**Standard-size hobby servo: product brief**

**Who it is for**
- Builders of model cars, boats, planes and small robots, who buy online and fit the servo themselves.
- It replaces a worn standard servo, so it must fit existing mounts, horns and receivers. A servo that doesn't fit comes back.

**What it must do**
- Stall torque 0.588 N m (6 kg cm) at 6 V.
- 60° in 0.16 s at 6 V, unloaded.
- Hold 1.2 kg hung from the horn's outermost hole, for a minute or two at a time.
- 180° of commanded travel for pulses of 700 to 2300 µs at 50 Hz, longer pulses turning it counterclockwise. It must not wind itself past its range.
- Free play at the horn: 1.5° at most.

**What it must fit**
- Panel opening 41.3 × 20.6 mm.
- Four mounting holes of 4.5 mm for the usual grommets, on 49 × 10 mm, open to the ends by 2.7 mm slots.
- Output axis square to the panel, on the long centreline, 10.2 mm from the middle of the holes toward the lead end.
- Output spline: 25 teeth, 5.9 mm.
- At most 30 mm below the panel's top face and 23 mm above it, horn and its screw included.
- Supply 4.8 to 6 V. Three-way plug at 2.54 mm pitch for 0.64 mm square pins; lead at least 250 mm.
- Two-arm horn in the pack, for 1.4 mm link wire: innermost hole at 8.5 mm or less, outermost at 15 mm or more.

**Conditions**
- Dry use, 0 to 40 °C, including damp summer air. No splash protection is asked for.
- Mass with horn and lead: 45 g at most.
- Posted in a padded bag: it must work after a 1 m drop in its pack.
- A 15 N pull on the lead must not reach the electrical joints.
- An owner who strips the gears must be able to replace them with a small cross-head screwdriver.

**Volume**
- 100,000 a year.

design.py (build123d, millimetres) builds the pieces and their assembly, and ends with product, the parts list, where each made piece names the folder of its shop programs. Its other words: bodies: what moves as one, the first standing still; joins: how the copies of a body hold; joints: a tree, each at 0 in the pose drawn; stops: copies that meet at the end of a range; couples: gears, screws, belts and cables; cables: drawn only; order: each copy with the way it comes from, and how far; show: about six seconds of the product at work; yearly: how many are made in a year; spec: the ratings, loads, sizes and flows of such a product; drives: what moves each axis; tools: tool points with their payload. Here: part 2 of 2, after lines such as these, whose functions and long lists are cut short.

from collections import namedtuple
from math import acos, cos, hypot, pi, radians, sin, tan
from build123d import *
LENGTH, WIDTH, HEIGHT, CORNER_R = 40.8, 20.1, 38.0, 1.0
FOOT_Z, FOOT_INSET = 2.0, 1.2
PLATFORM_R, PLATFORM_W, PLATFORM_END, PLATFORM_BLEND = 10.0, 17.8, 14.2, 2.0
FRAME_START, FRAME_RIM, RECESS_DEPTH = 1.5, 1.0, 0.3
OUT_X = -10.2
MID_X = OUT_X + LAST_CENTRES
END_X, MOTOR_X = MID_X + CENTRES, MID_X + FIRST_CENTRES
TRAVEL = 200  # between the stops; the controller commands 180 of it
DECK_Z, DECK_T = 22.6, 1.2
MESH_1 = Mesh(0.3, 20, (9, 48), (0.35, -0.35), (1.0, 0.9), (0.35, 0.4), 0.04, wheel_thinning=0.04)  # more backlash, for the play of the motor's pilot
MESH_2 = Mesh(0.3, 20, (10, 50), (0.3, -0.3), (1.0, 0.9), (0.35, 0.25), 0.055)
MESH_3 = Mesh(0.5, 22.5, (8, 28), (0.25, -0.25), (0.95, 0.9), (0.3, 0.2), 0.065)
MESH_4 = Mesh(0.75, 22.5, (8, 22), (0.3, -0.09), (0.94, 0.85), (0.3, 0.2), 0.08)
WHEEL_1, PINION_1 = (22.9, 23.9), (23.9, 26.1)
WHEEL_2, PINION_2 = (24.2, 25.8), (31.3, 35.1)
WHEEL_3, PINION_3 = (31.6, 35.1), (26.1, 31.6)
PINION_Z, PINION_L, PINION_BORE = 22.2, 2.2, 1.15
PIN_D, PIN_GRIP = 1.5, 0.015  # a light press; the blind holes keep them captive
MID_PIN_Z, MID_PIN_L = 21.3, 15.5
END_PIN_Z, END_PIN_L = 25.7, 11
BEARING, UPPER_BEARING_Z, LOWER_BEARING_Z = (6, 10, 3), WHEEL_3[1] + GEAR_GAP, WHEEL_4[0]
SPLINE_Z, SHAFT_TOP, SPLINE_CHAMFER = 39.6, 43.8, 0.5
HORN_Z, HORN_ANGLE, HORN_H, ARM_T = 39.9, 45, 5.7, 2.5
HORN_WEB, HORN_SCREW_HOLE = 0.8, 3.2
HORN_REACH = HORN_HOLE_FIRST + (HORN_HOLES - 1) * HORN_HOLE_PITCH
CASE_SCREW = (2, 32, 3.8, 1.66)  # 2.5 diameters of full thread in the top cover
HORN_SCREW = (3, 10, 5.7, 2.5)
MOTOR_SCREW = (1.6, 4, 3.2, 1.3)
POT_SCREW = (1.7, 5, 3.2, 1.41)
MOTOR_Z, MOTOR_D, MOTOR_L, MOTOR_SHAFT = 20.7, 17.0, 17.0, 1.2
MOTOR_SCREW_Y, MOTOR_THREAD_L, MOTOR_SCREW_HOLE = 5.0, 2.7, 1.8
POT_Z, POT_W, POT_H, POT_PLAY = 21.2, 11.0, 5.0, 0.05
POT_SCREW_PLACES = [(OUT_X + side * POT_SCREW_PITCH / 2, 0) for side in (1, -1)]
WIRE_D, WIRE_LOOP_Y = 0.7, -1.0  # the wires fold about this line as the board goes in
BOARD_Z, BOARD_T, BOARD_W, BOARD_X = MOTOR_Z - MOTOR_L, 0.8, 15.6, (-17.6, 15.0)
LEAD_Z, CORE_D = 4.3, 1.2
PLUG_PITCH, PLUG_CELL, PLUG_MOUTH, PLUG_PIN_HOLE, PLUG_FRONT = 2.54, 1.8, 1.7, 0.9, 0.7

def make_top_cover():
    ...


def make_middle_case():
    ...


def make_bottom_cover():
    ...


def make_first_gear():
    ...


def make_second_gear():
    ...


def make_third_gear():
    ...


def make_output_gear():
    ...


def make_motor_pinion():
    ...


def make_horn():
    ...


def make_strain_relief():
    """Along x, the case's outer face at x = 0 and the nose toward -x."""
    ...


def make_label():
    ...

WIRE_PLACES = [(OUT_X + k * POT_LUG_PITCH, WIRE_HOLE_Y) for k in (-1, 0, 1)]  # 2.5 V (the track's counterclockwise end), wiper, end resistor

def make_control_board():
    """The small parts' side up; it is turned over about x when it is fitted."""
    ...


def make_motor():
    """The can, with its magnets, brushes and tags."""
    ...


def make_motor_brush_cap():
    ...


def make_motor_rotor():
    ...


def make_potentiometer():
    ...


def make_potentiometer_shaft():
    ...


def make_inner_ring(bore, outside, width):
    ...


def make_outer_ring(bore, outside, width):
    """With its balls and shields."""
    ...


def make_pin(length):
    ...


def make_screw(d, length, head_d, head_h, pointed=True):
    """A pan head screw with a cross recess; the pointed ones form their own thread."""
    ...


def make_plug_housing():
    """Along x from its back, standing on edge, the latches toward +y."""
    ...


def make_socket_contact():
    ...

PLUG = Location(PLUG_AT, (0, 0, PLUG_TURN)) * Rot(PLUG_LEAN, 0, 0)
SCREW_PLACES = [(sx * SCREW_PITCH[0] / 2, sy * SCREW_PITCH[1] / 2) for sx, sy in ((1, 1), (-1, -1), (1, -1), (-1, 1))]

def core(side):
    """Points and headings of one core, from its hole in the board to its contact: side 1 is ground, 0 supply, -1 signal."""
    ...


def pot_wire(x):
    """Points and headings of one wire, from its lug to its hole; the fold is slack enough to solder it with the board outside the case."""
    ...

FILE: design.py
if __name__ == "__main__":
    case_screw, motor_screw, pot_screw = make_screw(*CASE_SCREW), make_screw(*MOTOR_SCREW, pointed=False), make_screw(*POT_SCREW)
    contact = make_socket_contact()
    assembly = Compound(children=[
        Location() * make_middle_case(),  # Middle case-1
        Location() * make_top_cover(),  # Top cover-1
        Location() * make_bottom_cover(),  # Bottom cover-1
        Location(((FRAME_START + PLATFORM_END) / 2, 0, HEIGHT - RECESS_DEPTH)) * make_label(),  # Label-1
        *[Location((x, y, FOOT_Z), (180, 0, 0)) * case_screw for x, y in SCREW_PLACES],  # Case screw
        Location((MOTOR_X, 0, MOTOR_Z)) * make_motor(),  # Motor-1
        Location((MOTOR_X, 0, MOTOR_Z)) * make_motor_brush_cap(),  # Motor brush cap-1
        Location((MOTOR_X, 0, MOTOR_Z)) * make_motor_rotor(),  # Motor rotor-1
        *[Location((MOTOR_X, side * MOTOR_SCREW_Y, DECK_Z)) * motor_screw for side in (1, -1)],  # Motor screw
        Location((MOTOR_X, 0, PINION_Z), (0, 0, 180)) * make_motor_pinion(),  # Motor pinion-1
        Location((MID_X, 0, MID_PIN_Z)) * make_pin(MID_PIN_L),  # Middle pin-1
        Location((END_X, 0, END_PIN_Z)) * make_pin(END_PIN_L),  # End pin-1
        Location((MID_X, 0, 0)) * make_first_gear(),  # First gear-1
        Location((END_X, 0, 0)) * make_second_gear(),  # Second gear-1
        Location((MID_X, 0, 0)) * make_third_gear(),  # Third gear-1
        Location((OUT_X, 0, 0)) * make_output_gear(),  # Output gear-1
        Location((OUT_X, 0, LOWER_BEARING_Z)) * make_inner_ring(*BEARING),  # Lower bearing inner ring-1
        Location((OUT_X, 0, LOWER_BEARING_Z)) * make_outer_ring(*BEARING),  # Lower bearing outer ring-1
        Location((OUT_X, 0, UPPER_BEARING_Z)) * make_inner_ring(*BEARING),  # Upper bearing inner ring-1
        Location((OUT_X, 0, UPPER_BEARING_Z)) * make_outer_ring(*BEARING),  # Upper bearing outer ring-1
        Location((OUT_X, 0, HORN_Z), (0, 0, HORN_ANGLE)) * make_horn(),  # Horn-1
        Location((OUT_X, 0, SHAFT_TOP + HORN_WEB), (0, 0, 5)) * make_screw(*HORN_SCREW),  # Horn screw-1
        Location((OUT_X, 0, POT_Z)) * make_potentiometer(),  # Potentiometer-1
        Location((OUT_X, 0, POT_Z)) * make_potentiometer_shaft(),  # Potentiometer shaft-1
        *[Location((x, y, POT_Z - POT_H), (180, 0, 0)) * pot_screw for x, y in POT_SCREW_PLACES],  # Potentiometer screw
        Location((0, 0, BOARD_Z), (180, 0, 0)) * make_control_board(),  # Control board-1
        Location((-LENGTH / 2, 0, LEAD_Z)) * make_strain_relief(),  # Strain relief-1
        PLUG * make_plug_housing(),  # Plug housing-1
        *[PLUG * Pos(0, 0, k * PLUG_PITCH) * contact for k in (1, 0, -1)],  # Socket contact
    ])

MOTOR = "DC motor 6 V 7.5 W, metal brush, nylon brush cap, 17 x 17, 18000 rpm, stall 3.3 mN m at 1.25 A, knurled shaft"
POT = "servo potentiometer 5 kohm, 220 deg, 11 mm square, two ears, flatted shaft, solder lugs"
BALL_BEARING = "ball bearing MR106ZZ 6 x 10 x 3"
JR_PLUG = "servo plug JR, 3 ways at 2.54 mm, with crimp sockets 3 A"
UP, DOWN = [0, 0, 1], [0, 0, -1]
RATED, STALL = 0.2, 0.588
MOTOR_STALL = 3.3  # N mm

product = {
    "name": "Standard analog servo",
    "yearly": 100000,
    "pieces": {
        "Top cover": {"folder": "top_cover", "material": "PA6-GF30", "finish": "black plastic"},
        "Middle case": {"folder": "middle_case", "material": "PA6-GF30", "finish": "black plastic"},
        "Bottom cover": {"folder": "bottom_cover", "material": "PA6-GF30", "finish": "black plastic"},
        "Label": {"folder": "label", "material": "PET", "finish": "#d4d5d9 plastic"},
        "First gear": {"folder": "first_gear", "material": "PA6", "finish": "white plastic"},
        "Second gear": {"folder": "second_gear", "material": "PA6", "finish": "white plastic"},
        "Third gear": {"folder": "third_gear", "material": "PA6", "finish": "white plastic"},
        "Output gear": {"folder": "output_gear", "material": "PA6", "finish": "white plastic"},
        "Motor pinion": {"folder": "motor_pinion", "material": "brass C360", "finish": "brass"},
        "Horn": {"folder": "horn", "material": "acetal (POM)", "finish": "black plastic"},
        "Strain relief": {"folder": "strain_relief", "material": "rubber NBR", "finish": "black rubber"},
        "Control board": {"folder": "control_board", "material": "FR4", "finish": "green plastic"},
        "Motor": {"bought": MOTOR, "material": "steel", "finish": "zinc steel", "grams": 9.2,
                  "threads": [{"male": False, "d": MOTOR_SCREW[0], "pitch": 0.35, "from": [0, y, 0], "to": [0, y, -MOTOR_THREAD_L]} for y in (MOTOR_SCREW_Y, -MOTOR_SCREW_Y)]},
        "Motor brush cap": {"bought": MOTOR, "material": "PA6", "finish": "white plastic", "grams": 0.3},
        "Motor rotor": {"bought": MOTOR, "material": "steel", "finish": "steel", "grams": 3.5},
        "Potentiometer": {"bought": POT, "material": "PBT-GF30", "finish": "dark grey plastic", "grams": 1.3},
        "Potentiometer shaft": {"bought": POT, "material": "brass", "finish": "brass", "grams": 0.7},
        "Upper bearing inner ring": {"bought": BALL_BEARING, "material": "bearing steel 100Cr6", "finish": "steel", "grams": 0.3},
        "Upper bearing outer ring": {"bought": BALL_BEARING, "material": "bearing steel 100Cr6", "finish": "steel", "grams": 0.45},
        "Lower bearing inner ring": {"bought": BALL_BEARING, "material": "bearing steel 100Cr6", "finish": "steel", "grams": 0.3},
        "Lower bearing outer ring": {"bought": BALL_BEARING, "material": "bearing steel 100Cr6", "finish": "steel", "grams": 0.45},
        "Middle pin": {"bought": f"hardened ground pin {PIN_D} x {MID_PIN_L}, 60 HRC", "material": "bearing steel 100Cr6", "finish": "steel", "grams": 0.21},
        "End pin": {"bought": f"hardened ground pin {PIN_D} x {END_PIN_L}, 60 HRC", "material": "bearing steel 100Cr6", "finish": "steel", "grams": 0.15},
        "Case screw": {"bought": f"TAPPING {CASE_SCREW[0]}x{CASE_SCREW[1]}", "finish": "blackened steel"},
        "Horn screw": {"bought": f"TAPPING {HORN_SCREW[0]}x{HORN_SCREW[1]}", "finish": "blackened steel"},
        "Potentiometer screw": {"bought": f"TAPPING {POT_SCREW[0]}x{POT_SCREW[1]}", "finish": "zinc steel"},
        "Motor screw": {"bought": f"ISO7045 M{MOTOR_SCREW[0]}x{MOTOR_SCREW[1]}"},  # set with thread locker
        "Plug housing": {"bought": JR_PLUG, "material": "PA6", "finish": "black plastic", "grams": 0.2},
        "Socket contact": {"bought": JR_PLUG, "material": "phosphor bronze", "finish": "brass", "grams": 0.06},
    },
    "bodies": {
        "case": ["Middle case-1"],
        "output": ["Output gear-1", "Horn-1", "Horn screw-1", "Upper bearing inner ring-1", "Lower bearing outer ring-1", "Potentiometer shaft-1"],
        "third gear": ["Third gear-1"],
        "second gear": ["Second gear-1"],
        "first gear": ["First gear-1"],
        "rotor": ["Motor rotor-1", "Motor pinion-1"],
    },
    "joins": [
        ["Motor pinion-1", "Motor rotor-1", "press"],
        ["Middle pin-1", "Middle case-1", "press"],
        ["End pin-1", "Middle case-1", "press"],
        ["Potentiometer shaft-1", "Output gear-1", "press"],
        ["Lower bearing outer ring-1", "Output gear-1", "press"],
        ["Upper bearing outer ring-1", "Top cover-1", "press"],
        ["Horn-1", "Output gear-1", "press"],
        ["Motor-1", "Control board-1", "solder"],
        ["Label-1", "Top cover-1", "glue"],
    ],
    "joints": [
        {"name": "output", "type": "hinge", "on": "case", "moves": "output", "at": [OUT_X, 0, UPPER_BEARING_Z], "axis": UP, "range": [-TRAVEL / 2, TRAVEL / 2]},
        {"name": "third gear", "type": "hinge", "on": "case", "moves": "third gear", "at": [MID_X, 0, WHEEL_3[0]], "axis": UP},
        {"name": "second gear", "type": "hinge", "on": "case", "moves": "second gear", "at": [END_X, 0, PINION_2[0]], "axis": UP},
        {"name": "first gear", "type": "hinge", "on": "case", "moves": "first gear", "at": [MID_X, 0, WHEEL_1[1]], "axis": UP},
        {"name": "rotor", "type": "hinge", "on": "case", "moves": "rotor", "at": [MOTOR_X, 0, MOTOR_Z], "axis": UP},
    ],
    "stops": [{"joint": "output", "at": end * TRAVEL / 2, "between": ["Output gear-1", "Top cover-1"]} for end in (-1, 1)],
    "couples": [
        {"follows": "third gear", "drive": "output", "ratio": -MESH_4.teeth[1] / MESH_4.teeth[0], "between": ["Third gear-1", "Output gear-1"]},
        {"follows": "second gear", "drive": "third gear", "ratio": -MESH_3.teeth[1] / MESH_3.teeth[0], "between": ["Second gear-1", "Third gear-1"]},
        {"follows": "first gear", "drive": "second gear", "ratio": -MESH_2.teeth[1] / MESH_2.teeth[0], "between": ["First gear-1", "Second gear-1"]},
        {"follows": "rotor", "drive": "first gear", "ratio": -MESH_1.teeth[1] / MESH_1.teeth[0], "between": ["Motor pinion-1", "First gear-1"]},
    ],
    "drives": [{"joint": "output", "by": ["Motor-1", "Motor rotor-1"], "rated": RATED, "peak": STALL, "speed": 375, "brake": False}],
    "tools": [{"on": "Horn-1", "at": [OUT_X + HORN_REACH * cos(radians(HORN_ANGLE)), HORN_REACH * sin(radians(HORN_ANGLE)), HORN_Z + HORN_H], "payload_kg": 1.2}],  # the rated torque at the outer hole, with the servo screwed down by its tabs
    # Supply: 4.8 to 6 V from the receiver, 1.25 A stalled, by the red (plus) and brown (ground) cores to J1; orange brings the command pulse.
    # Motor: the controller U1 (M51660L) switches the H-bridge Q1 to Q4, good for 4 A; the motor's tags are soldered in the board.
    # It goes in with the polarity that turns the output counterclockwise when M1.2 is plus.
    # Potentiometer: on the controller's 2.5 V rail in series with R10, 0.4 mA, by three wires from its lugs to the holes of RV1.
    # Pulses of 700 to 2300 microseconds turn the output through about 180 degrees, counterclockwise as they lengthen.
    # The servo has no brake and no stop button: it stops when the supply is cut.
    "cables": [{"d": CORE_D, "finish": finish, "through": core(side)} for side, finish in ((1, "#6e3630 plastic"), (0, "#d42a30 plastic"), (-1, "#e0701f plastic"))]
    + [{"d": WIRE_D, "finish": f"{colour} plastic", "through": pot_wire(x)} for (x, _), colour in zip(WIRE_PLACES, ("red", "yellow", "green"))],
    # The lead is soldered in with the electrics, strain relief and plug already on it; these two are listed where they are laid in place
    "order": [
        {"put": ["Middle case-1"]},
        {"put": ["Middle pin-1", "End pin-1"], "from": UP, "travel": 12},  # while an anvil can still back deck and hood
        {"put": ["Potentiometer-1", "Potentiometer shaft-1"], "from": DOWN, "travel": 30},  # its three wires on it
        {"put": ["Potentiometer screw-1", "Potentiometer screw-2"], "from": DOWN, "travel": 20},
        {"group": "electrics", "steps": [
            {"put": ["Motor-1", "Motor brush cap-1", "Motor rotor-1"]},
            {"put": ["Motor pinion-1"], "from": UP, "travel": 5},
            {"put": ["Control board-1"], "from": DOWN, "travel": 5},
        ]},
        {"put": ["@electrics"], "from": DOWN, "travel": 30},  # the wires are soldered in before the last 10 mm
        {"put": ["Motor screw-1", "Motor screw-2"], "from": UP, "travel": 10},
        {"put": ["First gear-1"], "from": UP, "travel": 16},
        {"put": ["Second gear-1"], "from": UP, "travel": 14},
        {"group": "output gear", "steps": [
            {"put": ["Output gear-1"]},
            {"put": ["Lower bearing inner ring-1", "Lower bearing outer ring-1"], "from": DOWN, "travel": 5},  # the ram bears on the outer ring
        ]},
        {"put": ["@output gear"], "from": UP, "travel": 12},  # lug midway between the stops, the potentiometer centred by a 1.5 ms pulse
        {"put": ["Third gear-1"], "from": UP, "travel": 19},
        {"group": "cover", "steps": [
            {"put": ["Top cover-1"]},
            {"put": ["Upper bearing inner ring-1", "Upper bearing outer ring-1"], "from": DOWN, "travel": 13},  # the ram bears on the outer ring
        ]},
        {"put": ["@cover"], "from": UP, "travel": 20},  # after teeth and pins are greased; the shaft leads it on to the pins
        {"put": ["Strain relief-1"], "from": DOWN, "travel": 6},
        {"put": ["Bottom cover-1"], "from": DOWN, "travel": 8},
        {"put": [f"Case screw-{k}" for k in (1, 2, 3, 4)], "from": DOWN, "travel": 36},
        {"put": ["Label-1"], "from": UP, "travel": 5},
        {"put": ["Horn-1"], "from": UP, "travel": 6},
        {"put": ["Horn screw-1"], "from": UP, "travel": 14},
        {"put": ["Plug housing-1", "Socket contact-1", "Socket contact-2", "Socket contact-3"], "from": [0, -1, 0], "travel": 10},
    ],
    "show": [
        {"move": {"output": 90}, "seconds": 1.2},
        {"move": {"output": -90}, "seconds": 2.0},
        {"move": {"output": -30}, "seconds": 0.8},
        {"move": {"output": 45}, "seconds": 1.0},
        {"move": {"output": 0}, "seconds": 1.0},
    ],
    "spec": {
        "grams": 40, "volts": 6, "watts": 7.5,
        "work": [{"drive": "rotor", "by": "motor", "out": "output", "travel": TRAVEL, "newtons": 1000 * STALL, "rated": MOTOR_STALL}],
        "loads": [{"joint": "output", "newton_metres": STALL}],
    },
}
